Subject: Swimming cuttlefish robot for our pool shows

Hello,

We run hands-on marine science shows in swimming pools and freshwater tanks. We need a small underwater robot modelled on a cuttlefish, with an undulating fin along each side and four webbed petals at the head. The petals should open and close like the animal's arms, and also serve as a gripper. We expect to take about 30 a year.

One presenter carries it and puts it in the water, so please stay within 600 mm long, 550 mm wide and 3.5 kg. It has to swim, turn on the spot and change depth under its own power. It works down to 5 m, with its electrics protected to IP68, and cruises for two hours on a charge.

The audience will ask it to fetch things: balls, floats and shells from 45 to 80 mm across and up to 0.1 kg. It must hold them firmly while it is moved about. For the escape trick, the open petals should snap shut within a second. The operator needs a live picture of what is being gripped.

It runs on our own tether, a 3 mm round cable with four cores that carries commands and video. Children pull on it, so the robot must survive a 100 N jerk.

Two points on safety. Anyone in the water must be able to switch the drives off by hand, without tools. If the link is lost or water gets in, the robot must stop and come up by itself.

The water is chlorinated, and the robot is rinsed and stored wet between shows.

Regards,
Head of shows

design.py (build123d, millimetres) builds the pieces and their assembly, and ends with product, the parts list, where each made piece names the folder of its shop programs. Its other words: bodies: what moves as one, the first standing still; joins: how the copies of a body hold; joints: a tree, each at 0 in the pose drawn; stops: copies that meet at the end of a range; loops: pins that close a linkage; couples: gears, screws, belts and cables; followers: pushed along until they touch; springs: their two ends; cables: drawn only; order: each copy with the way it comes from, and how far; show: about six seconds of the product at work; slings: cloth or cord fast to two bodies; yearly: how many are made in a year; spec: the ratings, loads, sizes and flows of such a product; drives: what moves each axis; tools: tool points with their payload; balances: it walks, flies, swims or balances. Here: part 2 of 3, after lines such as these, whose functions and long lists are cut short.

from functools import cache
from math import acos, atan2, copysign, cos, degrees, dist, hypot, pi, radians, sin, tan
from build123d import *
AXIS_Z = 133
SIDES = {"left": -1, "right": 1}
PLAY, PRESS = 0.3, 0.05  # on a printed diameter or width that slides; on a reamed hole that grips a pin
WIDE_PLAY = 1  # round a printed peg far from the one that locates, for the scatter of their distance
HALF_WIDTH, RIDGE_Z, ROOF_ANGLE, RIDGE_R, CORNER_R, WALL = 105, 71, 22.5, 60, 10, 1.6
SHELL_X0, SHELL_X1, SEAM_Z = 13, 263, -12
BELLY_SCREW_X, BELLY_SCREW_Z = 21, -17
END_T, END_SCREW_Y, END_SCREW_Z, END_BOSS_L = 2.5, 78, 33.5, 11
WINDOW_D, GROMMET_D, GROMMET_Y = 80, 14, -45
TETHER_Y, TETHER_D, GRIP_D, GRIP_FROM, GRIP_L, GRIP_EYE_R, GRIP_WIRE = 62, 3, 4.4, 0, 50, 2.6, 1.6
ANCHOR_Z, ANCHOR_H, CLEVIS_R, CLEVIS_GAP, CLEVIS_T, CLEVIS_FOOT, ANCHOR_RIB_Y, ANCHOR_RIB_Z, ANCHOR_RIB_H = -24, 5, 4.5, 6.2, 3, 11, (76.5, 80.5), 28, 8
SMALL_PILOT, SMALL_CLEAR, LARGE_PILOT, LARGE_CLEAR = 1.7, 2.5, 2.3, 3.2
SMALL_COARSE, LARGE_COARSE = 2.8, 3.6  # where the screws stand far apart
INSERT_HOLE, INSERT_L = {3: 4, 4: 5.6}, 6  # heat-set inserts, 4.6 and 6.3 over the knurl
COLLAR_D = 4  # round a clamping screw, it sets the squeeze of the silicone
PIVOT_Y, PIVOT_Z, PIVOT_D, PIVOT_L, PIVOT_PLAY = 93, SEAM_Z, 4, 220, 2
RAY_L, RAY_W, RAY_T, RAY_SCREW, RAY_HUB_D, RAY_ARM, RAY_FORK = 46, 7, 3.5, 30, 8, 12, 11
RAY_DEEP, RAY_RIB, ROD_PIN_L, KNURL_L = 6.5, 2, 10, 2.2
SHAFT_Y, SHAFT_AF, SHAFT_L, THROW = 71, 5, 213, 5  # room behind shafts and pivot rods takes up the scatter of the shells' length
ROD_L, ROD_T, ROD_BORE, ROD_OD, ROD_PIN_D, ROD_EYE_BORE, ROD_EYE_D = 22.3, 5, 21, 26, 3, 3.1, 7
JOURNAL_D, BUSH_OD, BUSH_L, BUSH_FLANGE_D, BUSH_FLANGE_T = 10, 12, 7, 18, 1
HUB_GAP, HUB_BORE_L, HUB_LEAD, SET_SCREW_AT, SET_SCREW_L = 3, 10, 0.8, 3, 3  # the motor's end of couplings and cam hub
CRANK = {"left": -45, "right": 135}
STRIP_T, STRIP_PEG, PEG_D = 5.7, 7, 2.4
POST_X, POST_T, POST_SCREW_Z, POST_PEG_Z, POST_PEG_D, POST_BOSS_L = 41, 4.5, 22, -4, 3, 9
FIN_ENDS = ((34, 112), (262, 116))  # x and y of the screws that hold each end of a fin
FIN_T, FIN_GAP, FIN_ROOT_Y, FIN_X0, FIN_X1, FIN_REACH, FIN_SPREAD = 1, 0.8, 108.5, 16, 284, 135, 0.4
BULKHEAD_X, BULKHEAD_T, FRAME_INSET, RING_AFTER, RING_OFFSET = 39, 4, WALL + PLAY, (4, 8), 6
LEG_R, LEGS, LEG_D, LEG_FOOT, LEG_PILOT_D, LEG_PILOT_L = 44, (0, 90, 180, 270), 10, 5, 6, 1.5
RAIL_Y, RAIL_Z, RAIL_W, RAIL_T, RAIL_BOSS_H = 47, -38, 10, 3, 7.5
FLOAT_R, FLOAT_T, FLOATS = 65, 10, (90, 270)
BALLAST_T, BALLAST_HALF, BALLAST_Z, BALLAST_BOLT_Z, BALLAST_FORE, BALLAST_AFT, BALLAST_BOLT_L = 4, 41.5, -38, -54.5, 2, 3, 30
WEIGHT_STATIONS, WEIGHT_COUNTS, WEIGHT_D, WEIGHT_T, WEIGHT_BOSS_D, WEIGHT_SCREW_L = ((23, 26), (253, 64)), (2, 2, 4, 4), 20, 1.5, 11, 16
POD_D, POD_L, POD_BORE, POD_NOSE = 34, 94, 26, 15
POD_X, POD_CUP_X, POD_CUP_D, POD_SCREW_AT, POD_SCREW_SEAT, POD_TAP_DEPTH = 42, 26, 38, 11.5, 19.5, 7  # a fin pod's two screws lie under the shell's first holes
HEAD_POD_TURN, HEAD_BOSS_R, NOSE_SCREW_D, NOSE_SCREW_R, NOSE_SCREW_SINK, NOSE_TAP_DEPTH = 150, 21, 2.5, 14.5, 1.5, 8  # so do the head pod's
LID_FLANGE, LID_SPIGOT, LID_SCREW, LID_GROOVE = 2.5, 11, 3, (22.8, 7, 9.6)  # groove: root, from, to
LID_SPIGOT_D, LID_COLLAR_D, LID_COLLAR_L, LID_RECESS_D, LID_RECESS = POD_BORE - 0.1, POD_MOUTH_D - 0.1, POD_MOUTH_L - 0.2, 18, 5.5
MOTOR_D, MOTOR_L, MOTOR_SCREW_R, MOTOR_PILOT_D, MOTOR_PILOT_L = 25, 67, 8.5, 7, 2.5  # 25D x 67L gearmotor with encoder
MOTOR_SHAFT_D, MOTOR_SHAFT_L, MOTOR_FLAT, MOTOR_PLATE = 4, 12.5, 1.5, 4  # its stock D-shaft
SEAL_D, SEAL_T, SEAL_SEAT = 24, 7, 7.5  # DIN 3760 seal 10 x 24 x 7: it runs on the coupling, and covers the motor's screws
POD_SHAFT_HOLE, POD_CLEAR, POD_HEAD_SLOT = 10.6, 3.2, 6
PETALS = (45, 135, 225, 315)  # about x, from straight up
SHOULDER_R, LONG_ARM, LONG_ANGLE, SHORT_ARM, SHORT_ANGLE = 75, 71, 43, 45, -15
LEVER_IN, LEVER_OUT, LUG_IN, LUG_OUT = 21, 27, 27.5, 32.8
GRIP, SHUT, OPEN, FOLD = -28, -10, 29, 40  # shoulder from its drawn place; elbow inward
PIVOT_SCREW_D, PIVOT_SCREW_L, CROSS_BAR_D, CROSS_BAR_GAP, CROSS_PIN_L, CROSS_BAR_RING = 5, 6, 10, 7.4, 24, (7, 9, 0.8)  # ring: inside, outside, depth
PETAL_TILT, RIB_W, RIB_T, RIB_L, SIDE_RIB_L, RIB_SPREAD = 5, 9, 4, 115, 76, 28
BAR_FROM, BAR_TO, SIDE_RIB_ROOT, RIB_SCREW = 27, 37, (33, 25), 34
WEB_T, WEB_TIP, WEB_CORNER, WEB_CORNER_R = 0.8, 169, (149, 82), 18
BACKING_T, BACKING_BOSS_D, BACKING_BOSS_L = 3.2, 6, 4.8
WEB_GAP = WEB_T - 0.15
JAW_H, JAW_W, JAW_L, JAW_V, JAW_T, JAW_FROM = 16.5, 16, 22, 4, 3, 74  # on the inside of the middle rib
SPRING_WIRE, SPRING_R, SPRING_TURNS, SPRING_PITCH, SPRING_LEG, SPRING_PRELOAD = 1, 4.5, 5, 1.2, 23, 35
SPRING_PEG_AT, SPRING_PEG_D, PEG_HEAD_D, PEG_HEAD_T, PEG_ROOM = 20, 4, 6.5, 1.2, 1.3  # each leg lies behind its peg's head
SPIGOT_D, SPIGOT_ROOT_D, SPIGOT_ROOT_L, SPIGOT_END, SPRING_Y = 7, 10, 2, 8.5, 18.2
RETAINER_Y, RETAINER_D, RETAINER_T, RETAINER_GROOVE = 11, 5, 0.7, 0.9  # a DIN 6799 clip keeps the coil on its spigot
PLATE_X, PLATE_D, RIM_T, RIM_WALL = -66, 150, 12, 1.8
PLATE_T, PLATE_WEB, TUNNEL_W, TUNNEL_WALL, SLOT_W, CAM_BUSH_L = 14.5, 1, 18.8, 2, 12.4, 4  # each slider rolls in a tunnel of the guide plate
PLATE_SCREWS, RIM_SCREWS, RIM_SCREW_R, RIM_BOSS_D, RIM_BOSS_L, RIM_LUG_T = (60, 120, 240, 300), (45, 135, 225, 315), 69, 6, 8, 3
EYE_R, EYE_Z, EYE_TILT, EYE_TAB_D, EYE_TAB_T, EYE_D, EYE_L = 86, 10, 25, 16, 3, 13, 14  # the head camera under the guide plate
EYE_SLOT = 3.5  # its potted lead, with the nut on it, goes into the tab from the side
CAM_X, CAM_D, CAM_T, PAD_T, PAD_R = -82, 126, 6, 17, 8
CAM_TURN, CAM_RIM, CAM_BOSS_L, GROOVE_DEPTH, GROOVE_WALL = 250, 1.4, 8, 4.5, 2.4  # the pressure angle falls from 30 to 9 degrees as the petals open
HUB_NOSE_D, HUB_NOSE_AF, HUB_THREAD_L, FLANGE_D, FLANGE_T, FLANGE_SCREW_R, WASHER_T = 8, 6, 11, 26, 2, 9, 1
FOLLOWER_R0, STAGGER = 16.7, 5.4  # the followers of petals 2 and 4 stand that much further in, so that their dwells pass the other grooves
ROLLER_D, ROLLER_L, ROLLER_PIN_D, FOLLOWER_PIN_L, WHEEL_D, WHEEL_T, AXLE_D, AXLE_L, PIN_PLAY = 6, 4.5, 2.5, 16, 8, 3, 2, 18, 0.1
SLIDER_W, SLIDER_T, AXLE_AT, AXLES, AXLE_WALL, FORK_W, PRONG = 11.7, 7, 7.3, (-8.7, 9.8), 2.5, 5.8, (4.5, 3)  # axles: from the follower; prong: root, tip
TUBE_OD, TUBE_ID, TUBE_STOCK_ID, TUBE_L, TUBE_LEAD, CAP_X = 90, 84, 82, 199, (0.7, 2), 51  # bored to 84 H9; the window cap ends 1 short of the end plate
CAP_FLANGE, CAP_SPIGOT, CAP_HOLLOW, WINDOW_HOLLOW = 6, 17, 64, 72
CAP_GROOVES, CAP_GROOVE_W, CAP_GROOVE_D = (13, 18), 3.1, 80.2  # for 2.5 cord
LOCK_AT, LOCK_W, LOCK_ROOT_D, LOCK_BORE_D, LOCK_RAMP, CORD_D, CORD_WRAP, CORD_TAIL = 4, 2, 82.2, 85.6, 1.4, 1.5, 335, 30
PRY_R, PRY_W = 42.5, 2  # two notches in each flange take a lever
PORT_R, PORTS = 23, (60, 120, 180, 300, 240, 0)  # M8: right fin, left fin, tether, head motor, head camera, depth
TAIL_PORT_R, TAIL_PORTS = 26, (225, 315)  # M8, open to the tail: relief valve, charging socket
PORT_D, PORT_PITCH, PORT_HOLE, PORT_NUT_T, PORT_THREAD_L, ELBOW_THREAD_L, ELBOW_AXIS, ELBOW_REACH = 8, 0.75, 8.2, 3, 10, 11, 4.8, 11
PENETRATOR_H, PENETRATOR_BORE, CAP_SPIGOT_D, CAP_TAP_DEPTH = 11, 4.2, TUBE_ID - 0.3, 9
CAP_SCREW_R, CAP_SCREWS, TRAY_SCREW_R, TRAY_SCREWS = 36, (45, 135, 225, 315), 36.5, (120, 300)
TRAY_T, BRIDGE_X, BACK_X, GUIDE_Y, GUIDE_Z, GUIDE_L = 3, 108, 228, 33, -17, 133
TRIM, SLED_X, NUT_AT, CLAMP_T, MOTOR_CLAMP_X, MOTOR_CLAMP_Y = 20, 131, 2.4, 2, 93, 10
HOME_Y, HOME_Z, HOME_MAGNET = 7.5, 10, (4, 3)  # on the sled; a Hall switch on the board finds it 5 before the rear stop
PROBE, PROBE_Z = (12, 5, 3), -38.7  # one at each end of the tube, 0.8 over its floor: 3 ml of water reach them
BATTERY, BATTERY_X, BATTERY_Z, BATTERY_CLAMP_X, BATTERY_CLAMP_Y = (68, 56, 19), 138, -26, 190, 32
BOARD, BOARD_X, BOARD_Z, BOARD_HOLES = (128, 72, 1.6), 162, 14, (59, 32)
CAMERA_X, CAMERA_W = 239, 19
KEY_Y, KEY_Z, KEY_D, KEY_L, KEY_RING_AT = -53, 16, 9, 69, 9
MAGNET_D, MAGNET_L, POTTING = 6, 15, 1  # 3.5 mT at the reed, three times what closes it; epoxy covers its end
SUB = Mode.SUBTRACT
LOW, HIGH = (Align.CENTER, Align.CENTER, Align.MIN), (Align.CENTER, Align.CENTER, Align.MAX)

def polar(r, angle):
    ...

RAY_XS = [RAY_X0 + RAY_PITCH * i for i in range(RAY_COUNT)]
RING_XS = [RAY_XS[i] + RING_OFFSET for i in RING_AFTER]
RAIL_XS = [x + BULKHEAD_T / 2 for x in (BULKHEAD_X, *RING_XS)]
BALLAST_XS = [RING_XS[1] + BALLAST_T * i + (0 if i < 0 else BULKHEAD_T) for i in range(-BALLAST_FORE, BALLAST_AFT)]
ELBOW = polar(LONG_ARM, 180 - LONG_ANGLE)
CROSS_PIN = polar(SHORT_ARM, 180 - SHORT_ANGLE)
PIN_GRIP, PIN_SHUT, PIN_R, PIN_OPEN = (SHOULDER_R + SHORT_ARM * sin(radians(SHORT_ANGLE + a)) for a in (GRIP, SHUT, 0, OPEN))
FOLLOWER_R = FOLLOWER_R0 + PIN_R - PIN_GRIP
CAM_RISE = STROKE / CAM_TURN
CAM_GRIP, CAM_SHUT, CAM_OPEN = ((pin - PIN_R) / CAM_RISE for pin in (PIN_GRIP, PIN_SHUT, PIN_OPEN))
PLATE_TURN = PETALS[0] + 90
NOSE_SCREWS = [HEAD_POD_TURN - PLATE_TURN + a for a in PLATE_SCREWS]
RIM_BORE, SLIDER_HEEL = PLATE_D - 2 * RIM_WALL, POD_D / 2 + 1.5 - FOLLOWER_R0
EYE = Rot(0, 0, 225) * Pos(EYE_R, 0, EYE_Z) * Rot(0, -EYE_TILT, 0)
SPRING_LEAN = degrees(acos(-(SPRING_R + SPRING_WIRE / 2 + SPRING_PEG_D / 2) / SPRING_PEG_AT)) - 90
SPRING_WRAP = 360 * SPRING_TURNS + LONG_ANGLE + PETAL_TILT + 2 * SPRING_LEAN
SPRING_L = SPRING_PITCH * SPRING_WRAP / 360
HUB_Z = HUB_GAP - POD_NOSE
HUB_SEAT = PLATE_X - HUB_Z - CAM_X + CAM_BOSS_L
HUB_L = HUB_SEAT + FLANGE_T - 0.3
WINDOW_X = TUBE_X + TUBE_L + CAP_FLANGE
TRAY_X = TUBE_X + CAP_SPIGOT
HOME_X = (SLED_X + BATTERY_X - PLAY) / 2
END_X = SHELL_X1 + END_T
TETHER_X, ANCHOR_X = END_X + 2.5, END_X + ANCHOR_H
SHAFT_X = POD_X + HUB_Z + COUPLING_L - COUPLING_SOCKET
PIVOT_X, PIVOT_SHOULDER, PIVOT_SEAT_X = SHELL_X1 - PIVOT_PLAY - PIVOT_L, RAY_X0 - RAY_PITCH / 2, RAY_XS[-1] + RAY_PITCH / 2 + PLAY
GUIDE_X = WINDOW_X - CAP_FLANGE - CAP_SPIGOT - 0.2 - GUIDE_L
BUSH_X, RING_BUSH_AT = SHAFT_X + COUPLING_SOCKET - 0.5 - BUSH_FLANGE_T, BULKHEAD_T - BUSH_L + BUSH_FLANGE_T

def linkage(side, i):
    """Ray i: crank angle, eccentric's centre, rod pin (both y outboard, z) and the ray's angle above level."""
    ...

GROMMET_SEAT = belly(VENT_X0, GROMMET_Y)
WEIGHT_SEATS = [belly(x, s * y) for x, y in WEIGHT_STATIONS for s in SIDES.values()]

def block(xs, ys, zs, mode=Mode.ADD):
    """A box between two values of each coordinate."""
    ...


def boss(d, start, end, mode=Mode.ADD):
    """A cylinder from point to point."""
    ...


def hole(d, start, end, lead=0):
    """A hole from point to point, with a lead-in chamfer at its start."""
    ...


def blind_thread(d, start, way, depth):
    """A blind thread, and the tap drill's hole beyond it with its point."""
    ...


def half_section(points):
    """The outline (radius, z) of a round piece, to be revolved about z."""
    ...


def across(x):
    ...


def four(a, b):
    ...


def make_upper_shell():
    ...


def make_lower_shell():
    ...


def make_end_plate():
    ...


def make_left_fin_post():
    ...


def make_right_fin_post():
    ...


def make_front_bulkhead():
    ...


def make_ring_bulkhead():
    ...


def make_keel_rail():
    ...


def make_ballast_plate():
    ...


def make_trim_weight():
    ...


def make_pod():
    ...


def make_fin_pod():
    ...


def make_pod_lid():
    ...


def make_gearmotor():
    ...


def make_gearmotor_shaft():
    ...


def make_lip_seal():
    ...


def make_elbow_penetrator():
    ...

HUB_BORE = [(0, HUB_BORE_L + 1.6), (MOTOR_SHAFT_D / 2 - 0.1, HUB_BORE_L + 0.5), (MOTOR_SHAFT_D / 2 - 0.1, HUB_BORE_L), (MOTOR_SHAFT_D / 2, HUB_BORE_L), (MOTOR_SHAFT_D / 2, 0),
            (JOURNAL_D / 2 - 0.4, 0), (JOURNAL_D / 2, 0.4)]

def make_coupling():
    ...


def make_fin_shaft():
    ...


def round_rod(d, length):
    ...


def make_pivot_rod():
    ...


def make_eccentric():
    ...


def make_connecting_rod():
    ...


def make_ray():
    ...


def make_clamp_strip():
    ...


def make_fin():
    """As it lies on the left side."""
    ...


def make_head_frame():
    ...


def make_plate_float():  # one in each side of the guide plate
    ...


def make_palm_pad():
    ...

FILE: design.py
def make_guide_plate():
    """Four tunnels, open at the rim. A slider's wheels run on the floor and roof, its neck in the floor's slot and its guide roller in the roof's."""
    r, track, half, guide = (RIM_BORE - PLAY) / 2, (WHEEL_D + PLAY) / 2, TUNNEL_W / 2, (ROLLER_D + PLAY) / 2
    with BuildPart() as plate:
        with BuildSketch():
            with PolarLocations(0, 2, angular_range=180):
                Rectangle(PLATE_D, TUNNEL_W + 2 * TUNNEL_WALL)
            Circle(POD_D / 2 + 2)
            Circle(r, mode=Mode.INTERSECT)
        extrude(amount=PLATE_T)
        Cylinder(r, PLATE_WEB, align=LOW)
        with Locations([polar(RIM_SCREW_R, a) for a in RIM_SCREWS]):
            boss(RIM_BOSS_D, (0, 0, 0), (0, 0, RIM_BOSS_L))
            hole(SMALL_PILOT, (0, 0, RIM_BOSS_L), (0, 0, 0), 0.3)
        for turn, inmost, stagger in ((0, FOLLOWER_R0 - 0.5, 0), (90, FOLLOWER_R0 + PIN_SHUT - PIN_GRIP - 0.5, STAGGER)):
            with PolarLocations(0, 2, start_angle=turn):
                block((inmost + AXLES[0] - WHEEL_D / 2, PLATE_D), (-half, half), (AXLE_AT - track, AXLE_AT + track), SUB)
                block((inmost + SLIDER_HEEL, PLATE_D), (-SLOT_W / 2, SLOT_W / 2), (0, AXLE_AT), SUB)
                block((inmost - stagger - ROLLER_D / 2, PLATE_D), (-guide, guide), (AXLE_AT, PLATE_T), SUB)
        hole(POD_SHAFT_HOLE, (0, 0, 0), (0, 0, AXLE_AT), 0.4)
        hole(BUSH_OD, (0, 0, PLATE_T), (0, 0, AXLE_AT - track), 0.4)
        with Locations([polar(NOSE_SCREW_R, a) for a in PLATE_SCREWS]):
            hole(NOSE_SCREW_D + 0.4, (0, 0, PLATE_T), (0, 0, 0))
            hole(5.2, (0, 0, PLATE_T), (0, 0, PLATE_T - NOSE_SCREW_SINK))
    return plate.part


def make_plate_rim():
    """It shuts the guide plate's tunnels when the sliders are in."""
    with BuildPart() as rim:
        Cylinder(PLATE_D / 2, RIM_T, align=LOW)
        chamfer(rim.edges().filter_by(GeomType.CIRCLE), 0.8)
        with BuildSketch(Plane(EYE)):  # the head camera's tab
            Circle(EYE_TAB_D / 2)
            Rectangle(EYE_TAB_D, EYE_TAB_D, align=(Align.MAX, Align.CENTER))
            Circle(PORT_HOLE / 2, mode=SUB)
            Rectangle(EYE_TAB_D, EYE_SLOT, align=(Align.MIN, Align.CENTER), mode=SUB)
        extrude(amount=-EYE_TAB_T)
        hole(RIM_BORE, (0, 0, 0), (0, 0, RIM_T))
        with BuildSketch(Plane.XY.offset(RIM_BOSS_L)):  # lugs
            with PolarLocations(RIM_SCREW_R, len(RIM_SCREWS), start_angle=RIM_SCREWS[0]):
                Circle(RIM_BOSS_D / 2)
                Rectangle(RIM_BORE / 2 - RIM_SCREW_R + 0.5, RIM_BOSS_D, align=(Align.MIN, Align.CENTER))
                Circle(SMALL_CLEAR / 2, mode=SUB)
        extrude(amount=RIM_LUG_T)
    return rim.part


def make_cam():
    """Four Archimedean grooves, in which the followers' radius grows evenly with the turn; every second one begins with a dwell."""
    r, groove, first, last = CAM_D / 2, ROLLER_D + PLAY, CAM_GRIP - 1, CAM_OPEN + 1
    with BuildPart() as cam:
        with BuildLine(mode=Mode.PRIVATE):
            gripping, beating = (Spline(*[polar(FOLLOWER_R - stagger + CAM_RISE * t, t) for t in (start + (last - start) * k / 30 for k in range(31))])
                                 for start, stagger in ((first, 0), (CAM_SHUT, STAGGER)))
            dwell = CenterArc((0, 0), FOLLOWER_R - STAGGER + CAM_RISE * CAM_SHUT, first, CAM_SHUT - first)
        with BuildSketch():  # the grooves and their walls
            Circle(r)
            Circle(r - CAM_RIM, mode=SUB)
            Circle(dwell.radius)
            for width, mode in ((groove + 2 * GROOVE_WALL, Mode.ADD), (groove, SUB)):
                for path, turn in ((gripping, 0), (beating, 90), (dwell, 90)):
                    with PolarLocations(0, 2, start_angle=turn):
                        SlotArc(path, width, mode=mode)
            Circle(r, mode=Mode.INTERSECT)
        extrude(amount=GROOVE_DEPTH)
        boss(CAM_D, (0, 0, GROOVE_DEPTH), (0, 0, CAM_T))
        boss(FLANGE_D, (0, 0, CAM_T), (0, 0, CAM_BOSS_L))
        hole(JOURNAL_D + PRESS, (0, 0, 0), (0, 0, CAM_BOSS_L), 0.3)
        with PolarLocations(FLANGE_SCREW_R, 4):
            hole(LARGE_PILOT, (0, 0, CAM_BOSS_L), (0, 0, 0), 0.3)
    return cam.part


def make_cam_flange():  # the hub's screw clamps it steel on steel, and the cam hangs on its four screws
    with BuildPart() as flange:
        with BuildSketch():
            Circle((HUB_NOSE_D + 0.2) / 2)
            Rectangle(HUB_NOSE_AF + 0.2, 2 * HUB_NOSE_D, mode=Mode.INTERSECT)
        socket = extrude(amount=FLANGE_T, mode=Mode.PRIVATE)
        Cylinder(FLANGE_D / 2, FLANGE_T, align=LOW)
        add(socket, mode=SUB)
        with PolarLocations(FLANGE_SCREW_R, 4):
            Hole(LARGE_CLEAR / 2)
    return flange.part


def make_cam_hub():
    r, nose = JOURNAL_D / 2, HUB_NOSE_D / 2
    with BuildPart() as hub:
        revolve(half_section([*HUB_BORE, (r, HUB_SEAT - 0.8), (r - 0.4, HUB_SEAT), (nose, HUB_SEAT), (nose, HUB_L - 0.4), (nose - 0.4, HUB_L), (0, HUB_L)]), Axis.Z)
        blind_thread(4, (0, 0, HUB_L), (0, 0, -1), HUB_THREAD_L)
        for s in (-1, 1):
            block((s * HUB_NOSE_AF / 2, s * r), (-r, r), (HUB_SEAT, HUB_L), SUB)
        hole(3, (0, 0, SET_SCREW_AT), (r, 0, SET_SCREW_AT))
    return hub.part


def make_slider():
    """x from the guide plate's rear face, z outward from the follower."""
    half, fork, slot, front, end = SLIDER_W / 2, PIN_R - FOLLOWER_R, (ROLLER_D + PLAY) / 2, -AXLE_AT - SLIDER_T / 2, AXLES[1] + AXLE_WALL
    pin_x, tip = -PLATE_X - SHORT_ARM, -PLATE_X - SHORT_ARM * cos(radians(SHORT_ANGLE + GRIP)) + ROLLER_D / 2
    root = pin_x - CROSS_BAR_D / 2 - 1.5
    with BuildPart() as slider:
        block((front, front + SLIDER_T), (-half, half), (AXLES[0] - AXLE_WALL, end))
        chamfer(slider.edges().filter_by(Axis.Y), 1)
        block((-AXLE_AT, 3), (-half, half), (SLIDER_HEEL, end))  # neck
        with BuildSketch(Plane.XZ):  # bracket and fork
            Polygon((3, SLIDER_HEEL), (root, fork - slot - PRONG[0]), (root, fork + slot + PRONG[0]), (root - 4, fork + slot + PRONG[0]), (1, end), align=None)
            with Locations((0, fork)):
                Polygon((root, -slot - PRONG[0]), (tip, -slot - PRONG[1]), (tip, slot + PRONG[1]), (root, slot + PRONG[0]), align=None)
                Polygon((tip - 1, 0), (tip - 0.5, -slot), (tip + 0.5, -slot - 1), (tip + 0.5, slot + 1), (tip - 0.5, slot), align=None, mode=SUB)
            SlotCenterPoint((tip, fork), (pin_x - 0.5, fork), 2 * slot, mode=SUB)
        extrude(amount=FORK_W / 2, both=True)
        for z in AXLES:
            hole(AXLE_D - PRESS, (-AXLE_AT, half, z), (-AXLE_AT, -half, z))
        for z in (0, -STAGGER):
            hole(ROLLER_PIN_D - PRESS, (front, 0, z), (front + SLIDER_T, 0, z))
    return slider.part


def plain_roller(d, length, pin):
    with BuildPart() as roller:
        Cylinder(d / 2, length, align=LOW)
        Hole((pin + PIN_PLAY) / 2)
    return roller.part


def make_roller():
    return plain_roller(ROLLER_D, ROLLER_L, ROLLER_PIN_D)


def make_wheel():
    return plain_roller(WHEEL_D, WHEEL_T, AXLE_D)


def spring_peg(x, z, leg):
    """A peg with a head, for the spring's leg that lies at y = leg."""
    boss(SPRING_PEG_D, (x, LEVER_IN, z), (x, leg - PEG_ROOM, z))
    boss(PEG_HEAD_D, (x, leg - PEG_ROOM, z), (x, leg - PEG_ROOM - PEG_HEAD_T, z))


def make_lever():
    """A bell crank about y: the long arm carries the petal, the short one a cross bar with a roller in its middle."""
    peg = polar(LONG_ARM - SPRING_PEG_AT, 180 - LONG_ANGLE)
    with BuildPart() as lever:
        with BuildSketch(Plane.XZ.offset(LEVER_IN), Plane.XZ.offset(-LEVER_OUT)) as cheek:
            SlotCenterPoint((ELBOW[0] / 2, ELBOW[1] / 2), ELBOW, 11)
            Polygon((CROSS_PIN[0], CROSS_PIN[1] - 5), (-3, -15), (5, -3), (-10, 5), (CROSS_PIN[0], CROSS_PIN[1] + 4), align=None)
            fillet(cheek.vertices().sort_by_distance((-12, 4, 0))[0], 4)
            Circle(7)
            with Locations(CROSS_PIN):
                Circle(7.5)
            with Locations(Location(ELBOW, PETAL_TILT)):
                Circle(8)
                Rectangle(13, 5, align=(Align.MAX, Align.MIN))  # the tooth that stops the petal
            with Locations(Location(ELBOW, PETAL_TILT + FOLD)):
                Polygon((0, -5), (-12, -5), (-12, -6.5), (0, -18), align=None)  # the heel that ends its fold
        extrude(amount=LEVER_OUT - LEVER_IN)
        boss(11, (0, -LEVER_IN, 0), (0, LEVER_IN, 0))
        hole(5, (0, -LEVER_OUT, 0), (0, LEVER_OUT, 0))
        with Locations((CROSS_PIN[0], 0, CROSS_PIN[1])):
            for s in (-1, 1):
                boss(CROSS_BAR_D, (0, s * LEVER_IN, 0), (0, s * CROSS_BAR_GAP / 2, 0))
                boss(ROLLER_D - 1, (0, s * LEVER_IN, 0), (0, s * (ROLLER_L / 2 + PLAY), 0))
            hole(ROLLER_PIN_D - PRESS, (0, CROSS_PIN_L / 2, 0), (0, -CROSS_PIN_L / 2, 0))
            hole(4, (0, LEVER_OUT, 0), (0, CROSS_PIN_L / 2, 0))  # the way of the roller's pin
        spring_peg(*peg, SPRING_Y)
        with Locations((ELBOW[0], 0, ELBOW[1])):
            groove = RETAINER_Y - (RETAINER_T + RETAINER_GROOVE) / 2
            boss(SPIGOT_D, (0, LEVER_IN, 0), (0, groove + RETAINER_GROOVE, 0))
            boss(RETAINER_D, (0, groove + RETAINER_GROOVE, 0), (0, groove, 0))
            boss(SPIGOT_D, (0, groove, 0), (0, SPIGOT_END, 0))
        for s in (-1, 1):
            boss(SPIGOT_ROOT_D, (ELBOW[0], s * LEVER_IN, ELBOW[1]), (ELBOW[0], s * (LEVER_IN - SPIGOT_ROOT_L), ELBOW[1]))
            with BuildSketch(Plane.XZ.offset(s * LEVER_OUT)):  # the ring round the cross bar's end
                with Locations(CROSS_PIN):
                    Circle(CROSS_BAR_RING[1] / 2)
                    Circle(CROSS_BAR_RING[0] / 2, mode=SUB)
            extrude(amount=CROSS_BAR_RING[2], both=True, mode=SUB)
            for x, z in ((0, 0), ELBOW):
                hole(INSERT_HOLE[4], (x, s * LEVER_OUT, z), (x, s * (LEVER_OUT - INSERT_L - 1), z))
    return lever.part


def rib_line(s, at):
    """The point that far from the root of the middle rib (0) or a side rib (-1, 1); the petal points to -x."""
    du, dy = polar(at, s * RIB_SPREAD)
    return -SIDE_RIB_ROOT[0] - du, s * SIDE_RIB_ROOT[1] + dy


RIB_ENDS = {-1: SIDE_RIB_L, 0: RIB_L - SIDE_RIB_ROOT[0], 1: SIDE_RIB_L}
RIB_SCREWS = [rib_line(s, RIB_SCREW) for s in RIB_ENDS]
RIB_PEGS = [rib_line(s, end - 7) for s, end in RIB_ENDS.items()]


@cache
def ribs(start, width):
    with BuildSketch() as fan:
        for s, end in RIB_ENDS.items():
            with Locations(Location(rib_line(s, (start + end) / 2), -s * RIB_SPREAD)):
                RectangleRounded(end - start, width, 2)
    return fan.sketch


def make_petal():
    with BuildPart() as petal:
        with BuildSketch() as plan:
            add(ribs(-3, RIB_W))
            with Locations((-(BAR_FROM + BAR_TO) / 2, 0)):
                Rectangle(BAR_TO - BAR_FROM, 2 * SIDE_RIB_ROOT[1] + 4)
            fillet([v for v in plan.vertices() if abs(v.X + BAR_TO) < 0.01], 4)
        extrude(amount=RIB_T)
        for s in (-1, 1):
            with BuildSketch(Plane.XZ.offset(-s * (LUG_IN + LUG_OUT) / 2)):
                Polygon((0, -5), (0, 5), (-BAR_FROM, 5), (-BAR_TO + 1, RIB_T - 0.5), (-BAR_TO + 1, -1), (-BAR_FROM, -5), align=None)
                Circle(8.5)
                Circle((PIVOT_SCREW_D + PLAY) / 2, mode=SUB)
            extrude(amount=(LUG_OUT - LUG_IN) / 2, both=True)
            with BuildSketch(Plane.XZ.offset(-s * (LEVER_IN + LUG_IN) / 2)):  # the ledge that meets the lever's tooth
                Polygon((-9, -5), (-9, 0), (-14.3, 0), (-14.3, 5), (-BAR_FROM, 5), (-BAR_TO + 1, RIB_T - 0.5), (-BAR_TO + 1, -1), (-BAR_FROM, -5), align=None)
            extrude(amount=(LUG_IN - LEVER_IN) / 2, both=True)
            boss(9, (-SPRING_PEG_AT, s * LUG_OUT, 0), (-SPRING_PEG_AT, s * (LUG_OUT + 4), 0))
        spring_peg(-SPRING_PEG_AT, 0, SPRING_Y - SPRING_L)
        for x, y in RIB_SCREWS:  # the middle rib's screw and peg locate the backing; those of the side ribs have room
            hole(SMALL_COARSE if y else SMALL_CLEAR, (x, y, 0), (x, y, RIB_T))
        for x, y in RIB_PEGS:
            hole(PEG_D + (WIDE_PLAY if y else PLAY), (x, y, 0), (x, y, 2.5), 0.3)
    return petal.part


def make_web():
    x, y = WEB_CORNER
    root = (-BAR_TO - 1, LUG_OUT + 1)
    with BuildPart() as web:
        with BuildSketch() as outline:
            with BuildLine():
                Polyline((-x, -y), (root[0], -root[1]), root, (-x, y))
                ThreePointArc((-x, y), (-WEB_TIP, 0), (-x, -y))
            make_face()
            fillet([v for v in outline.vertices() if abs(v.X + x) < 1], WEB_CORNER_R)
            for places, d in ((RIB_SCREWS, COLLAR_D), (RIB_PEGS, PEG_D)):
                with Locations(places):
                    Circle(d / 2 + 0.1, mode=SUB)
        extrude(amount=WEB_T)
    return web.part


def make_petal_backing():
    with BuildPart() as backing:
        with BuildSketch():
            add(ribs(9, RIB_W - 2))
            with Locations((rib_line(0, 13)[0], 0)):
                Rectangle(5, 2 * rib_line(1, 13)[1])
        extrude(amount=-BACKING_T)
        with BuildSketch(Plane((0, 0, -BACKING_T), (1, 0, 0), (0, -1, 0))):  # the jaw's stem
            Polygon((2 - RIB_L, 0), (2 - RIB_L, JAW_V - JAW_H), (JAW_L - RIB_L, JAW_V - JAW_H), (-JAW_FROM, 0), align=None)
        extrude(amount=JAW_T / 2, both=True)
        with BuildSketch(across(-RIB_L).shift_origin((-RIB_L, 0, -BACKING_T - JAW_H))) as vee:
            Polygon((0, JAW_V), (JAW_W / 2, -0.5), (JAW_W / 2, JAW_T - 0.5), (0, JAW_V + JAW_T), (-JAW_W / 2, JAW_T - 0.5), (-JAW_W / 2, -0.5), align=None)
            fillet(vee.vertices().group_by(Axis.Y)[0], 0.7)
        extrude(amount=JAW_L)
        for x, y in RIB_SCREWS:
            boss(COLLAR_D, (x, y, 0), (x, y, WEB_GAP))
            boss(BACKING_BOSS_D, (x, y, 0), (x, y, -BACKING_BOSS_L))
            hole(SMALL_PILOT, (x, y, WEB_GAP), (x, y, -BACKING_BOSS_L))
        for x, y in RIB_PEGS:
            boss(PEG_D, (x, y, 0), (x, y, WEB_GAP + 2))
    return backing.part


def make_elbow_spring():
    with BuildPart() as spring:
        with BuildLine() as wire:
            coil = Helix(SPRING_PITCH, SPRING_L, SPRING_R)
            lead = Line(coil @ 0 - Vector(0, SPRING_LEG), coil @ 0)
            Line(coil @ 1, coil @ 1 + Vector(polar(SPRING_LEG, SPRING_WRAP + 90)))
        with BuildSketch(Plane(lead @ 0, z_dir=lead % 0)):
            Circle(SPRING_WIRE / 2)
        sweep(path=wire.wire())
    return spring.part


# ---------------------------------------------------------------- dry tube


def make_dry_tube():
    r, bore, lock, (flare, depth) = TUBE_OD / 2, TUBE_ID / 2, LOCK_BORE_D / 2, TUBE_LEAD
    start, stop = LOCK_AT - LOCK_W / 2, LOCK_AT + LOCK_W / 2
    mouth = [(r, 0), (bore + flare, 0), (bore, depth), (bore, start), (lock, start), (lock, stop), (bore, stop + LOCK_RAMP)]
    with BuildPart() as tube:
        revolve(half_section([*reversed(mouth), *[(x, TUBE_L - z) for x, z in mouth]]), Axis.Z)
        for z in (start, TUBE_L - stop):  # the cords' slots
            block((-r, r), (LOCK_ROOT_D / 2, r), (z, z + LOCK_W), SUB)
    return tube.part


def cap_section(hollow):
    r, spigot, length = TUBE_OD / 2, CAP_SPIGOT_D / 2, CAP_FLANGE + CAP_SPIGOT
    rings = [(CAP_FLANGE + LOCK_AT - LOCK_W / 2, LOCK_W, LOCK_ROOT_D / 2), *[(z, CAP_GROOVE_W, CAP_GROOVE_D / 2) for z in CAP_GROOVES]]
    grooves = [p for z, width, root in rings for p in ((spigot, z), (root, z), (root, z + width), (spigot, z + width))]
    return half_section([(0, 0), (r - 0.5, 0), (r, 0.5), (r, CAP_FLANGE), (spigot, CAP_FLANGE), *grooves, (spigot, length - 0.8), (spigot - 0.8, length),
                         (hollow / 2, length), (hollow / 2, CAP_FLANGE), (0, CAP_FLANGE)])


def pry_notches():
    for s in (-1, 1):
        block((s * PRY_R, s * TUBE_OD), (-PRY_R, PRY_R), (CAP_FLANGE - PRY_W, CAP_FLANGE), SUB)


def make_front_cap():
    with BuildPart() as cap:
        revolve(cap_section(CAP_HOLLOW), Axis.Z)
        pry_notches()
        with Locations([polar(PORT_R, a) for a in PORTS]):
            hole(PORT_HOLE, (0, 0, 0), (0, 0, CAP_FLANGE))
        with Locations([polar(CAP_SCREW_R, a) for a in CAP_SCREWS]):
            blind_thread(3, (0, 0, 0), (0, 0, 1), CAP_TAP_DEPTH)
        with Locations([polar(TRAY_SCREW_R, a) for a in TRAY_SCREWS]):
            blind_thread(3, (0, 0, CAP_FLANGE + CAP_SPIGOT), (0, 0, -1), CAP_TAP_DEPTH)
    return cap.part


def make_window_cap():
    with BuildPart() as cap:
        revolve(cap_section(WINDOW_HOLLOW), Axis.Z)
        pry_notches()
        with Locations([polar(TAIL_PORT_R, -a) for a in TAIL_PORTS]):
            hole(PORT_HOLE, (0, 0, 0), (0, 0, CAP_FLANGE))
    return cap.part


def make_tray():
    r, stop, back = TUBE_ID / 2 - 0.4, SLED_X - TRIM, BACK_X + TRAY_T
    with BuildPart() as tray:
        with BuildSketch(across(TRAY_X)):
            Circle(r)
            Circle(CAP_HOLLOW / 2 - 1, mode=SUB)
            with Locations([polar(TRAY_SCREW_R, a) for a in TRAY_SCREWS]):
                Circle(1.7, mode=SUB)
        extrude(amount=TRAY_T)
        for x0, x1 in ((BRIDGE_X, stop), (BACK_X, back)):  # the walls at the ends of the sled's run
            with BuildSketch(across(x0)):
                Circle(r)
                with Locations((0, -8)):
                    Rectangle(TUBE_OD, 32, mode=Mode.INTERSECT)
                with Locations((-20, -7), (20, -7)):
                    RectangleRounded(14, 20, 4, mode=SUB)
            extrude(amount=x1 - x0)
        block((BACK_X, back), (-PROBE[0] / 2, PROBE[0] / 2), (PROBE_Z - PROBE[1] / 2, -20))  # foot for the rear leak probe
        for s in (-1, 1):
            boss(7.6, (GUIDE_X - 1.5, s * GUIDE_Y, GUIDE_Z), (BRIDGE_X, s * GUIDE_Y, GUIDE_Z))
            block((TRAY_X + TRAY_T, back), (s * 36.5, s * 39), (-6, 8))
            hole(PIVOT_D + PLAY, (back, s * GUIDE_Y, GUIDE_Z), (GUIDE_X, s * GUIDE_Y, GUIDE_Z), 0.3)
            y = s * BOARD_HOLES[1]
            for x in (BOARD_X - BOARD_HOLES[0], BOARD_X + BOARD_HOLES[0]):
                block((x - 3, x + 3), (y, s * 38), (3, 7))
                boss(5.6, (x, y, 3), (x, y, BOARD_Z))
                hole(SMALL_PILOT, (x, y, BOARD_Z), (x, y, BOARD_Z - 7))
            block((back, CAMERA_X + 4), (s * (CAMERA_W / 2 + 0.1), s * (CAMERA_W / 2 + 2.6)), (-5, 5))
            hole(2.3, (CAMERA_X, 0, 0), (CAMERA_X, s * CAMERA_W, 0))
        block((BRIDGE_X - 26.5, BRIDGE_X), (-8, 8), (-7, 5))  # cradle of the trim motor
        block((MOTOR_CLAMP_X - 4, MOTOR_CLAMP_X + 4), (-MOTOR_CLAMP_Y - 3, MOTOR_CLAMP_Y + 3), (-7, 5))
        block((BRIDGE_X - 24.1, BRIDGE_X), (-6.1, 6.1), (-5, 9), SUB)
        block((BRIDGE_X - 27, stop), (-3, 3), (-3, 9), SUB)
        for y in (-MOTOR_CLAMP_Y, MOTOR_CLAMP_Y):
            hole(SMALL_PILOT, (MOTOR_CLAMP_X, y, 5), (MOTOR_CLAMP_X, y, -2))
        hole(7, (BACK_X, 0, 0), (back, 0, 0))  # way of the camera's lead
    return tray.part

def make_sled():
    length, width, height = BATTERY
    end, top = BACK_X - TRIM, BATTERY_Z + height
    with BuildPart() as sled:
        block((SLED_X, end), (-width / 2 - 1.6, width / 2 + 1.6), (BATTERY_Z - 1.6, top))
        chamfer(sled.edges().filter_by(Axis.X).group_by(Axis.Z)[0], 1)
        block((SLED_X, BATTERY_X - PLAY), (-7, 7), (top, 5))  # lug for the nut
        block((SLED_X, BATTERY_X - PLAY), (HOME_Y - 3.3, HOME_Y + 3.3), (top, HOME_Z))
        hole(HOME_MAGNET[0] + 0.2, (HOME_X, HOME_Y, HOME_Z), (HOME_X, HOME_Y, HOME_Z - HOME_MAGNET[1]))
        for s in (-1, 1):
            for x0, x1 in ((SLED_X, SLED_X + 8), (end - 8, end)):
                boss(7.6, (x0, s * GUIDE_Y, GUIDE_Z), (x1, s * GUIDE_Y, GUIDE_Z))
                block((x0, x1), (s * width / 2, s * GUIDE_Y), (GUIDE_Z - 3, GUIDE_Z + 3))
            hole(PIVOT_D + PLAY, (end, s * GUIDE_Y, GUIDE_Z), (SLED_X, s * GUIDE_Y, GUIDE_Z), 0.3)
            boss(6, (BATTERY_CLAMP_X, s * BATTERY_CLAMP_Y, top), (BATTERY_CLAMP_X, s * BATTERY_CLAMP_Y, top - 7))
            hole(SMALL_PILOT, (BATTERY_CLAMP_X, s * BATTERY_CLAMP_Y, top), (BATTERY_CLAMP_X, s * BATTERY_CLAMP_Y, top - 7))
        block((BATTERY_X - PLAY, BATTERY_X + length + PLAY), (-width / 2 - PLAY, width / 2 + PLAY), (BATTERY_Z, top), SUB)
        block((SLED_X + NUT_AT - 0.1, SLED_X + NUT_AT + 3.3), (-3.6, 3.6), (-4.2, 5), SUB)
        block((SLED_X, BATTERY_X), (-2.3, 2.3), (-2.3, 5), SUB)
    return sled.part


def clamp_bar(half):
    with BuildPart() as bar:
        with BuildSketch():
            SlotCenterToCenter(2 * half, 7, rotation=90)
            with Locations((0, -half), (0, half)):
                Circle(SMALL_CLEAR / 2, mode=SUB)
        extrude(amount=CLAMP_T)
    return bar.part


def make_motor_clamp():
    return clamp_bar(MOTOR_CLAMP_Y)


def make_battery_clamp():
    return clamp_bar(BATTERY_CLAMP_Y)


def make_guide_rod():
    return round_rod(PIVOT_D, GUIDE_L)


def make_controller_board():
    with BuildPart() as board:
        with BuildSketch():
            Rectangle(*BOARD[:2])
            with Locations(four(*BOARD_HOLES)):
                Circle(1.35, mode=SUB)
        extrude(amount=BOARD[2])
    return board.part


def make_stop_key():
    r, pocket, floor = KEY_D / 2, (MAGNET_D + 0.2) / 2, POTTING + MAGNET_L - KEY_L
    with BuildPart() as key:
        revolve(half_section([(0, 2), (r + 1.5, 2), (r + 1.5, 0), (r, 0), (r, -KEY_RING_AT + 1), (r - 1.05, -KEY_RING_AT + 1), (r - 1.05, -KEY_RING_AT - 1), (r, -KEY_RING_AT - 1),
                              (r, -KEY_L + 0.5), (r - 0.5, -KEY_L), (pocket, -KEY_L), (pocket, floor), (0, floor)]), Axis.Z)
        with BuildSketch(Plane.XZ):
            with Locations((0, 7.5)):
                Circle(6.5)
                Circle(4, mode=SUB)
        extrude(amount=1.5, both=True)
    return key.part


# ---------------------------------------------------------------- bought parts


def screw(d, length, head_d, head_h, key, tip=0, shoulder=(0, 0), dome=False):
    """A socket screw, or with tip a pan-head tapping screw; its head stands on z = 0."""
    r, head, end = d / 2, head_d / 2, -length - shoulder[1]
    crown = [(head, 0.58 * head_h), (0.66 * head, head_h)] if tip else [(head, 0.9 * head_h), (head - 0.1 * head_h, head_h)]
    crown = [(head, 0.15 * head_h), (0.9 * head, 0.4 * head_h), (0.42 * head, head_h)] if dome else crown
    neck = [(r, -shoulder[1]), (shoulder[0] / 2, -shoulder[1]), (shoulder[0] / 2, 0)] if shoulder[1] else [(r, 0)]
    point = [(0.1 * d, end), (r, end + tip)] if tip else [(0.38 * d, end), (r, end + 0.12 * d)]
    with BuildPart() as part:
        revolve(half_section([(0, end), *point, *neck, (head, 0), *crown, (0, head_h)]), Axis.Z)
        with BuildSketch(Plane.XY.offset(head_h)):
            if tip:
                Rectangle(key, key / 4)
                Rectangle(key / 4, key)
            else:
                RegularPolygon(key / 2, 6, major_radius=False)
        extrude(amount=-0.55 * head_h, mode=SUB)
    return part.part


def make_cap_screw(d, length):
    return screw(d, length, {2: 3.8, 2.5: 4.5, 3: 5.5, 4: 7}[d], d, {2: 1.5, 2.5: 2, 3: 2.5, 4: 3}[d])


def make_tapping_screw(d, length):
    return screw(d, length, {2.2: 4.2, 2.9: 5.5}[d], 0.83 * d, d, tip=0.8 * d)


def make_button_screw():
    return screw(4, WEIGHT_SCREW_L, 7.6, 2.2, 2.5, dome=True)


def make_shoulder_screw():
    return screw(4, INSERT_L, 9, 4, 2.5, shoulder=(PIVOT_SCREW_D, PIVOT_SCREW_L))


def make_set_screw():
    with BuildPart() as part:
        revolve(half_section([(0, -SET_SCREW_L), (1.15, -SET_SCREW_L), (1.5, 0.36 - SET_SCREW_L), (1.5, 0), (0, 0)]), Axis.Z)
        with BuildSketch():
            RegularPolygon(0.75, 6, major_radius=False)
        extrude(amount=-1.2, mode=SUB)
    return part.part


def make_pin(d, length):
    with BuildPart() as pin:
        Cylinder(d / 2, length, align=LOW)
        chamfer(pin.edges().filter_by(GeomType.CIRCLE), d / 10)
    return pin.part


def make_rod_pin():
    with BuildPart() as pin:
        add(make_pin(ROD_PIN_D, ROD_PIN_L))
        with BuildSketch(Plane.XY.offset(ROD_PIN_L)):  # knurl
            with PolarLocations(ROD_PIN_D / 2, 8):
                Rectangle(0.25, 0.25, rotation=45)
        extrude(amount=-KNURL_L, mode=SUB)
    return pin.part


def make_insert(d):
    with BuildPart() as insert:
        Cylinder(INSERT_HOLE[d] / 2, INSERT_L, align=HIGH)
        Hole(d / 2)
    return insert.part


def make_spring_retainer():
    with BuildPart() as clip:
        with BuildSketch():
            Circle(5.5)
            Circle(RETAINER_D / 2, mode=SUB)
            Rectangle(6, 4.1, align=(Align.MAX, Align.CENTER), mode=SUB)
        extrude(amount=RETAINER_T)
    return clip.part


def make_washer():
    with BuildPart() as washer:
        Cylinder(6, WASHER_T, align=LOW)
        Hole(2.15)
    return washer.part


def make_nut(d, across_flats, height):
    with BuildPart() as nut:
        with BuildSketch():
            RegularPolygon(across_flats / 2, 6, major_radius=False, rotation=30)
            Circle(d / 2, mode=SUB)
        extrude(amount=height)
    return nut.part


def make_o_ring(bore, cord):
    with BuildPart() as ring:
        Torus((bore + cord) / 2, cord / 2)
    return ring.part


def make_bush(length):
    bore, seat = JOURNAL_D / 2 + 0.03, (BUSH_OD + PRESS) / 2
    with BuildPart() as bush:
        revolve(half_section([(bore, BUSH_FLANGE_T), (BUSH_FLANGE_D / 2, BUSH_FLANGE_T), (BUSH_FLANGE_D / 2, 0), (seat, 0), (seat, BUSH_FLANGE_T - length), (bore, BUSH_FLANGE_T - length)]), Axis.Z)
    return bush.part


def make_port_fitting(bore, height):
    """A penetrator, valve, socket or sensor with an M8 thread and a face seal."""
    with BuildPart() as fitting:
        with BuildSketch():
            RegularPolygon(6, 6, major_radius=False)
        extrude(amount=5)
        boss(PORT_D, (0, 0, -PORT_THREAD_L), (0, 0, height))
        if bore:
            hole(bore, (0, 0, -PORT_THREAD_L), (0, 0, height))
    return fitting.part


def make_trim_motor():
    with BuildPart() as motor:
        block((-6, 6), (-5, 5), (-24, 0))
        boss(5, (0, 0, -24), (0, 0, -27))
        block((-6, 6), (-5, 5), (-32, -27))  # encoder
        hole(3.04, (0, 0, 0), (0, 0, -6))
    return motor.part


def make_trim_screw():
    with BuildPart() as lead:
        boss(3, (0, 0, -6), (0, 0, 2))
        boss(4, (0, 0, 2), (0, 0, 52))
    return lead.part


def make_battery():
    with BuildPart() as pack:
        Box(*BATTERY, align=LOW)
        fillet(pack.edges().filter_by(Axis.X), 6)
    return pack.part


def make_camera():
    with BuildPart() as camera:
        Box(CAMERA_W, CAMERA_W, 10)
        boss(14, (0, 0, 5), (0, 0, 16))
        for s in (-1, 1):
            hole(2, (s * CAMERA_W / 2, 0, 0), (s * (CAMERA_W / 2 - 4), 0, 0))
    return camera.part


def make_head_camera():
    with BuildPart() as camera:
        Cylinder(EYE_D / 2, EYE_L, align=LOW)
        chamfer(camera.edges().sort_by(Axis.Z)[-1], 1)
        hole(EYE_D - 5, (0, 0, EYE_L), (0, 0, EYE_L - 0.6))
        boss(PORT_D, (0, 0, 0), (0, 0, -PORT_THREAD_L))
    return camera.part


def make_leak_probe():
    with BuildPart() as probe:
        Box(*PROBE, align=LOW)
    return probe.part


def make_cable_grip():
    """A mesh sleeve that tightens under pull, and its offset eye at the origin."""
    x, y, z = TETHER_X - ANCHOR_X, TETHER_Y - END_SCREW_Y, GRIP_FROM - ANCHOR_Z
    with BuildPart() as grip:
        Torus(GRIP_EYE_R, GRIP_WIRE / 2, rotation=(90, 0, 0))
        boss(GRIP_WIRE - 0.3, (0, 0, GRIP_EYE_R), (x + 0.5, y + TETHER_D / 2, z + 2))
        boss(GRIP_D, (x, y, z), (x, y, z + GRIP_L))
        hole(TETHER_D, (x, y, z - 3), (x, y, z + GRIP_L))
    return grip.part


def make_lock_cord():
    r = (LOCK_ROOT_D + LOCK_BORE_D) / 4
    with BuildPart() as cord:
        with BuildLine() as run:
            tail = Line((CORD_TAIL, r), (0, r))
            CenterArc((0, 0), r, 90, CORD_WRAP)
        with BuildSketch(Plane(tail @ 0, z_dir=tail % 0)):
            Circle(CORD_D / 2)
        sweep(path=run.wire())
    return cord.part


def make_grommet():
    neck, rim = GROMMET_D / 2, GROMMET_D / 2 + 2
    with BuildPart() as grommet:
        revolve(half_section([(4, 2), (rim - 1, 2), (rim, 0), (neck, 0), (neck, -WALL), (rim, -WALL), (rim - 1, -WALL - 2), (4, -WALL - 2)]), Axis.Z)
    return grommet.part


# ---------------------------------------------------------------- places

BODY = Pos(0, 0, AXIS_Z)
X, Y, Z = Vector(1, 0, 0), Vector(0, 1, 0), Vector(0, 0, 1)


def place(origin, z_dir, x_dir=None):
    """In body coordinates."""
    return BODY * Plane(origin=origin, x_dir=x_dir, z_dir=z_dir).location


def aft(x, y=0, z=0, turn=0):
    """A piece's z toward the tail, its x turned from +y toward up."""
    return place((x, y, z), X, (0, *polar(1, turn)))


def fore(x, y=0, z=0, turn=0):
    return place((x, y, z), -X, (0, *polar(1, turn)))


def outboard(s, angle):
    return angle if s > 0 else 180 - angle


LINKS = [(s, x, *linkage(side, i)) for side, s in SIDES.items() for i, x in enumerate(RAY_XS)]
RAYS = [BODY * Pos(x, s * PIVOT_Y, PIVOT_Z) * Rot(0, 0, 90 - 90 * s) * Rot(angle, 0, 0) for s, x, crank, centre, pin, angle in LINKS]
ECCENTRICS = [aft(x, s * SHAFT_Y, 0, outboard(s, crank)) for s, x, crank, centre, pin, angle in LINKS]
RODS = [aft(x - ROD_T / 2, s * centre[0], centre[1], outboard(s, degrees(atan2(pin[1] - centre[1], pin[0] - centre[0])))) for s, x, crank, centre, pin, angle in LINKS]
CLAMPS = [ray * Pos(0, RAY_SCREW, 0) for ray in RAYS] + [BODY * Pos(x, s * y, SEAM_Z) * Rot(0, 0, 90) for s in SIDES.values() for x, y in FIN_ENDS]
FINS = [BODY, BODY * Pos(0, 0, 2 * PIVOT_Z) * Rot(180, 0, 0)]
PLATE = fore(PLATE_X, turn=PLATE_TURN)
PODS = [*[aft(POD_X, s * SHAFT_Y, 0, 90) for s in SIDES.values()], fore(PLATE_X, turn=HEAD_POD_TURN)]
ROTORS = [*[aft(POD_X, s * SHAFT_Y, 0, outboard(s, CRANK[side])) for side, s in SIDES.items()], PLATE]
ELBOWS = [*[fore(POD_X - POD_L - LID_FLANGE, s * SHAFT_Y, 0, outboard(s, 50)) for s in SIDES.values()], aft(PLATE_X + POD_L + LID_FLANGE, turn=295)]
BUSHES = [*[aft(BUSH_X, s * SHAFT_Y) for s in SIDES.values()], *[fore(x + RING_BUSH_AT, s * SHAFT_Y) for x in RING_XS for s in SIDES.values()]]
SPOKES = [BODY * Rot(a, 0, 0) for a in PETALS]
LEVERS = [spoke * Pos(0, 0, SHOULDER_R) for spoke in SPOKES]
FANS = [lever * Pos(ELBOW[0], 0, ELBOW[1]) * Rot(0, -PETAL_TILT, 0) for lever in LEVERS]
SLIDERS = [spoke * Pos(PLATE_X, 0, FOLLOWER_R) for spoke in SPOKES]
FOLLOWERS = [slider * Plane((SLIDER_T / 2 - AXLE_AT, 0, -STAGGER * (k % 2)), Z, -X).location for k, slider in enumerate(SLIDERS)]
AXLE_PLACES = [slider * Plane((-AXLE_AT, 0, z), X, Y).location for slider in SLIDERS for z in AXLES]
CROSS_PINS = [lever * Plane((CROSS_PIN[0], 0, CROSS_PIN[1]), X, Y).location for lever in LEVERS]
ROLLERS = [*[at * Pos(0, 0, SLIDER_T + PIN_PLAY + (ROLLER_L + PIN_PLAY) * k) for k in (1, 0) for at in FOLLOWERS], *[at * Pos(0, 0, -ROLLER_L / 2) for at in CROSS_PINS]]  # cam, guide, fork
SPRINGS = [lever * Plane((ELBOW[0], SPRING_Y, ELBOW[1]), (sin(radians(LONG_ANGLE + SPRING_LEAN)), 0, cos(radians(LONG_ANGLE + SPRING_LEAN))), -Y).location for lever in LEVERS]
RETAINERS = [lever * Plane((ELBOW[0], RETAINER_Y, ELBOW[1]), Z, -Y).location for lever in LEVERS]
PIVOT_SCREWS = [Plane((0, s * (LEVER_OUT + PIVOT_SCREW_L), 0), X, Y * s).location for s in (-1, 1)]
CAPS = [aft(CAP_X), fore(WINDOW_X)]
PORT_PLACES = [fore(CAP_X, *polar(PORT_R, a)) for a in PORTS]
TAIL_PLACES = [aft(WINDOW_X, *polar(TAIL_PORT_R, a)) for a in TAIL_PORTS]
PROBES = [aft(x + TRAY_T, 0, PROBE_Z) for x in (TRAY_X, BACK_X)]
KEY = aft(END_X, KEY_Y, KEY_Z, 135)
CAM = fore(CAM_X, turn=PLATE_TURN)
WEIGHTS = [BODY * seat.location for seat in WEIGHT_SEATS]
ANCHOR = BODY * Pos(ANCHOR_X, END_SCREW_Y, ANCHOR_Z)
GROMMET = BODY * GROMMET_SEAT.location

if __name__ == "__main__":
    ring_bulkhead, keel_rail, ballast, weight, foam = make_ring_bulkhead(), make_keel_rail(), make_ballast_plate(), make_trim_weight(), make_plate_float()
    fin_pod, pod_lid, gearmotor, gearmotor_shaft, lip_seal, elbow_penetrator = make_fin_pod(), make_pod_lid(), make_gearmotor(), make_gearmotor_shaft(), make_lip_seal(), make_elbow_penetrator()
    coupling, fin_shaft, pivot_rod, eccentric, rod, fin = make_coupling(), make_fin_shaft(), make_pivot_rod(), make_eccentric(), make_connecting_rod(), make_fin()
    ray, strip, slider, wheel, roller, lever = make_ray(), make_clamp_strip(), make_slider(), make_wheel(), make_roller(), make_lever()
    petal, web, backing, spring, guide_rod = make_petal(), make_web(), make_petal_backing(), make_elbow_spring(), make_guide_rod()
    bush, set_screw, shoulder_screw, penetrator = make_bush(BUSH_L), make_set_screw(), make_shoulder_screw(), make_port_fitting(PENETRATOR_BORE, PENETRATOR_H)
    m3_insert, m4_insert, button_screw, retainer, leak_probe, lock_cord = make_insert(3), make_insert(4), make_button_screw(), make_spring_retainer(), make_leak_probe(), make_lock_cord()
    axle, follower_pin, cross_pin = make_pin(AXLE_D, AXLE_L), make_pin(ROLLER_PIN_D, FOLLOWER_PIN_L), make_pin(ROLLER_PIN_D, CROSS_PIN_L)
    rod_pin, port_nut, lid_ring, cap_ring = make_rod_pin(), make_nut(PORT_D, 12, PORT_NUT_T), make_o_ring(22.5, 2), make_o_ring(80, 2.5)
    m2x6, m25x8, m25x12, m25x20, m3x8, m3x10, m3x20 = (make_cap_screw(*size) for size in ((2, 6), (2.5, 8), (2.5, 12), (2.5, 20), (3, 8), (3, 10), (3, 20)))
    st22x6, st22x9, st22x13, st29x9, st29x13 = (make_tapping_screw(*size) for size in ((2.2, 6.5), (2.2, 9.5), (2.2, 13), (2.9, 9.5), (2.9, 13)))
    assembly = Compound(children=[
        BODY * make_front_bulkhead(),  # Front bulkhead-1
        *[BODY * Pos(x, 0, 0) * ring_bulkhead for x in RING_XS],  # Ring bulkhead
        *[BODY * Pos(0, y, RAIL_Z - RAIL_T) * keel_rail for y in (-RAIL_Y, RAIL_Y)],  # Keel rail
        *[place((x, y, RAIL_Z - RAIL_T), -Z) * st29x9 for y in (-RAIL_Y, RAIL_Y) for x in RAIL_XS],  # Rail screw
        *[aft(x) * ballast for x in BALLAST_XS],  # Ballast plate
        aft(BALLAST_XS[-1] + BALLAST_T, 0, BALLAST_BOLT_Z) * make_cap_screw(4, BALLAST_BOLT_L),  # Ballast bolt-1
        fore(BALLAST_XS[0], 0, BALLAST_BOLT_Z) * make_nut(4, 7, 5),  # Ballast nut-1
        BODY * make_upper_shell(),  # Upper shell-1
        BODY * make_lower_shell(),  # Lower shell-1
        *[place((BELLY_SCREW_X, s * HALF_WIDTH, BELLY_SCREW_Z), Y * s) * st29x9 for s in SIDES.values()],  # Belly screw
        *[at * m4_insert for at in WEIGHTS],  # Weight insert
        *[at * Pos(0, 0, WEIGHT_T * k) * weight for at, count in zip(WEIGHTS, WEIGHT_COUNTS) for k in range(count)],  # Trim weight
        *[at * Pos(0, 0, WEIGHT_T * count) * button_screw for at, count in zip(WEIGHTS, WEIGHT_COUNTS)],  # Weight screw
        *[aft(SHELL_X1, y, z) * m3_insert for y, z in four(END_SCREW_Y, END_SCREW_Z)],  # End insert
        BODY * make_end_plate(),  # End plate-1
        *[aft(END_X, y, z) * m3x8 for y, z in four(END_SCREW_Y, END_SCREW_Z)],  # End screw
        BODY * Pos(0, -HALF_WIDTH, 0) * make_left_fin_post(),  # Left fin post-1
        BODY * Pos(0, HALF_WIDTH, 0) * make_right_fin_post(),  # Right fin post-1
        *[place((POST_X, s * (HALF_WIDTH + POST_T), POST_SCREW_Z), Y * s) * st22x13 for s in SIDES.values()],  # Post screw
        *[at * fin_pod for at in PODS[:2]],  # Fin pod
        PODS[2] * make_pod(),  # Pod-1
        *[at * Pos(0, 0, -POD_L) * pod_lid for at in PODS],  # Pod lid
        *[at * Pos(0, 0, sum(LID_GROOVE[1:]) / 2 - POD_L) * lid_ring for at in PODS],  # Lid ring
        *[at * Pos(0, 0, LID_SCREW - POD_L) * Rot(0, 90 * s, 0) * Pos(0, 0, POD_D / 2) * m25x8 for at in PODS[:2] for s in (-1, 1)],  # Lid screw
        *[PODS[2] * Pos(0, 0, LID_SCREW - POD_L) * Rot(0, 90 * s, 0) * Pos(0, 0, HEAD_BOSS_R) * m25x12 for s in (-1, 1)],  # Head pod screw
        *[at * elbow_penetrator for at in ELBOWS],  # Elbow penetrator
        *[at * Pos(0, 0, LID_SPIGOT - LID_RECESS - POD_L) * port_nut for at in PODS],  # Connector nut
        *[at * Pos(0, 0, -POD_NOSE) * gearmotor for at in PODS],  # Gearmotor
        *[at * Pos(0, 0, -POD_NOSE) * gearmotor_shaft for at in ROTORS],  # Gearmotor shaft
        *[at * Pos(0, s * MOTOR_SCREW_R, MOTOR_PLATE - POD_NOSE) * m3x8 for at in PODS for s in (-1, 1)],  # Motor screw
        *[at * Pos(0, 0, -SEAL_SEAT) * lip_seal for at in PODS],  # Lip seal
        *[at * Pos(0, 0, -POD_SCREW_AT) * Rot(0, 90 * s, 0) * Pos(0, 0, POD_SCREW_SEAT) * m3x8 for at in PODS[:2] for s in (-1, 1)],  # Pod screw
        *[at * Pos(0, 0, HUB_Z) * coupling for at in ROTORS[:2]],  # Coupling
        *[at * Pos(MOTOR_FLAT + SET_SCREW_L, 0, HUB_Z + SET_SCREW_AT) * Rot(0, 90, 0) * set_screw for at in ROTORS],  # Set screw
        *[at * bush for at in BUSHES],  # Bush
        *[at * Pos(0, 0, SHAFT_X - POD_X) * fin_shaft for at in ROTORS[:2]],  # Fin shaft
        *[aft(PIVOT_X, s * PIVOT_Y, PIVOT_Z) * pivot_rod for s in SIDES.values()],  # Pivot rod
        *[at * fin for at in FINS],  # Fin
        *[at * eccentric for at in ECCENTRICS],  # Eccentric
        *[at * rod for at in RODS],  # Connecting rod
        *[at * ray for at in RAYS],  # Ray
        *[at * Pos(-ROD_PIN_L / 2, 0, RAY_ARM) * Rot(0, 90, 0) * rod_pin for at in RAYS],  # Rod pin
        *[at * Pos(0, 0, -FIN_GAP / 2) * strip for at in CLAMPS],  # Clamp strip
        *[at * Pos(0, 0, FIN_GAP / 2 + RAY_DEEP) * st22x13 for at in CLAMPS[:len(RAYS)]],  # Fin screw
        *[at * Pos(0, 0, FIN_GAP / 2 + RAY_T) * st22x9 for at in CLAMPS[len(RAYS):]],  # Fin end screw
        BODY * make_head_frame(),  # Head frame-1
        *[fore(BULKHEAD_X - LEG_FOOT, *polar(LEG_R, a)) * st29x13 for a in LEGS],  # Leg screw
        PLATE * make_guide_plate(),  # Guide plate-1
        *[PLATE * Pos(0, 0, PLATE_WEB) * Rot(0, 0, a) * foam for a in FLOATS],  # Plate float
        PLATE * Pos(0, 0, PLATE_T) * make_bush(CAM_BUSH_L),  # Cam bush-1
        *[PODS[2] * Pos(*polar(NOSE_SCREW_R, a), PLATE_T - NOSE_SCREW_SINK) * m25x20 for a in NOSE_SCREWS],  # Plate screw
        PLATE * make_plate_rim(),  # Plate rim-1
        *[PLATE * Pos(*polar(RIM_SCREW_R, a), RIM_BOSS_L + RIM_LUG_T) * st22x9 for a in RIM_SCREWS],  # Rim screw
        PLATE * EYE * make_head_camera(),  # Head camera-1
        PLATE * EYE * Pos(0, 0, -EYE_TAB_T - PORT_NUT_T) * port_nut,  # Head camera nut-1
        PLATE * Pos(0, 0, HUB_Z) * make_cam_hub(),  # Cam hub-1
        CAM * make_cam(),  # Cam-1
        CAM * Pos(0, 0, CAM_BOSS_L) * make_cam_flange(),  # Cam flange-1
        *[CAM * Pos(*polar(FLANGE_SCREW_R, a), CAM_BOSS_L + FLANGE_T) * st29x9 for a in LEGS],  # Flange screw
        CAM * Pos(0, 0, CAM_BOSS_L + FLANGE_T) * make_washer(),  # Cam washer-1
        CAM * Pos(0, 0, CAM_BOSS_L + FLANGE_T + WASHER_T) * make_cap_screw(4, 10),  # Cam screw-1
        CAM * Pos(0, 0, CAM_T) * make_palm_pad(),  # Palm pad-1
        *[at * slider for at in SLIDERS],  # Slider
        *[at * Pos(0, 0, -AXLE_L / 2) * axle for at in AXLE_PLACES],  # Axle
        *[at * Pos(0, 0, (s * (AXLE_L - WHEEL_T) - WHEEL_T) / 2) * wheel for at in AXLE_PLACES for s in (-1, 1)],  # Wheel
        *[at * follower_pin for at in FOLLOWERS],  # Follower pin
        *[at * roller for at in ROLLERS],  # Roller
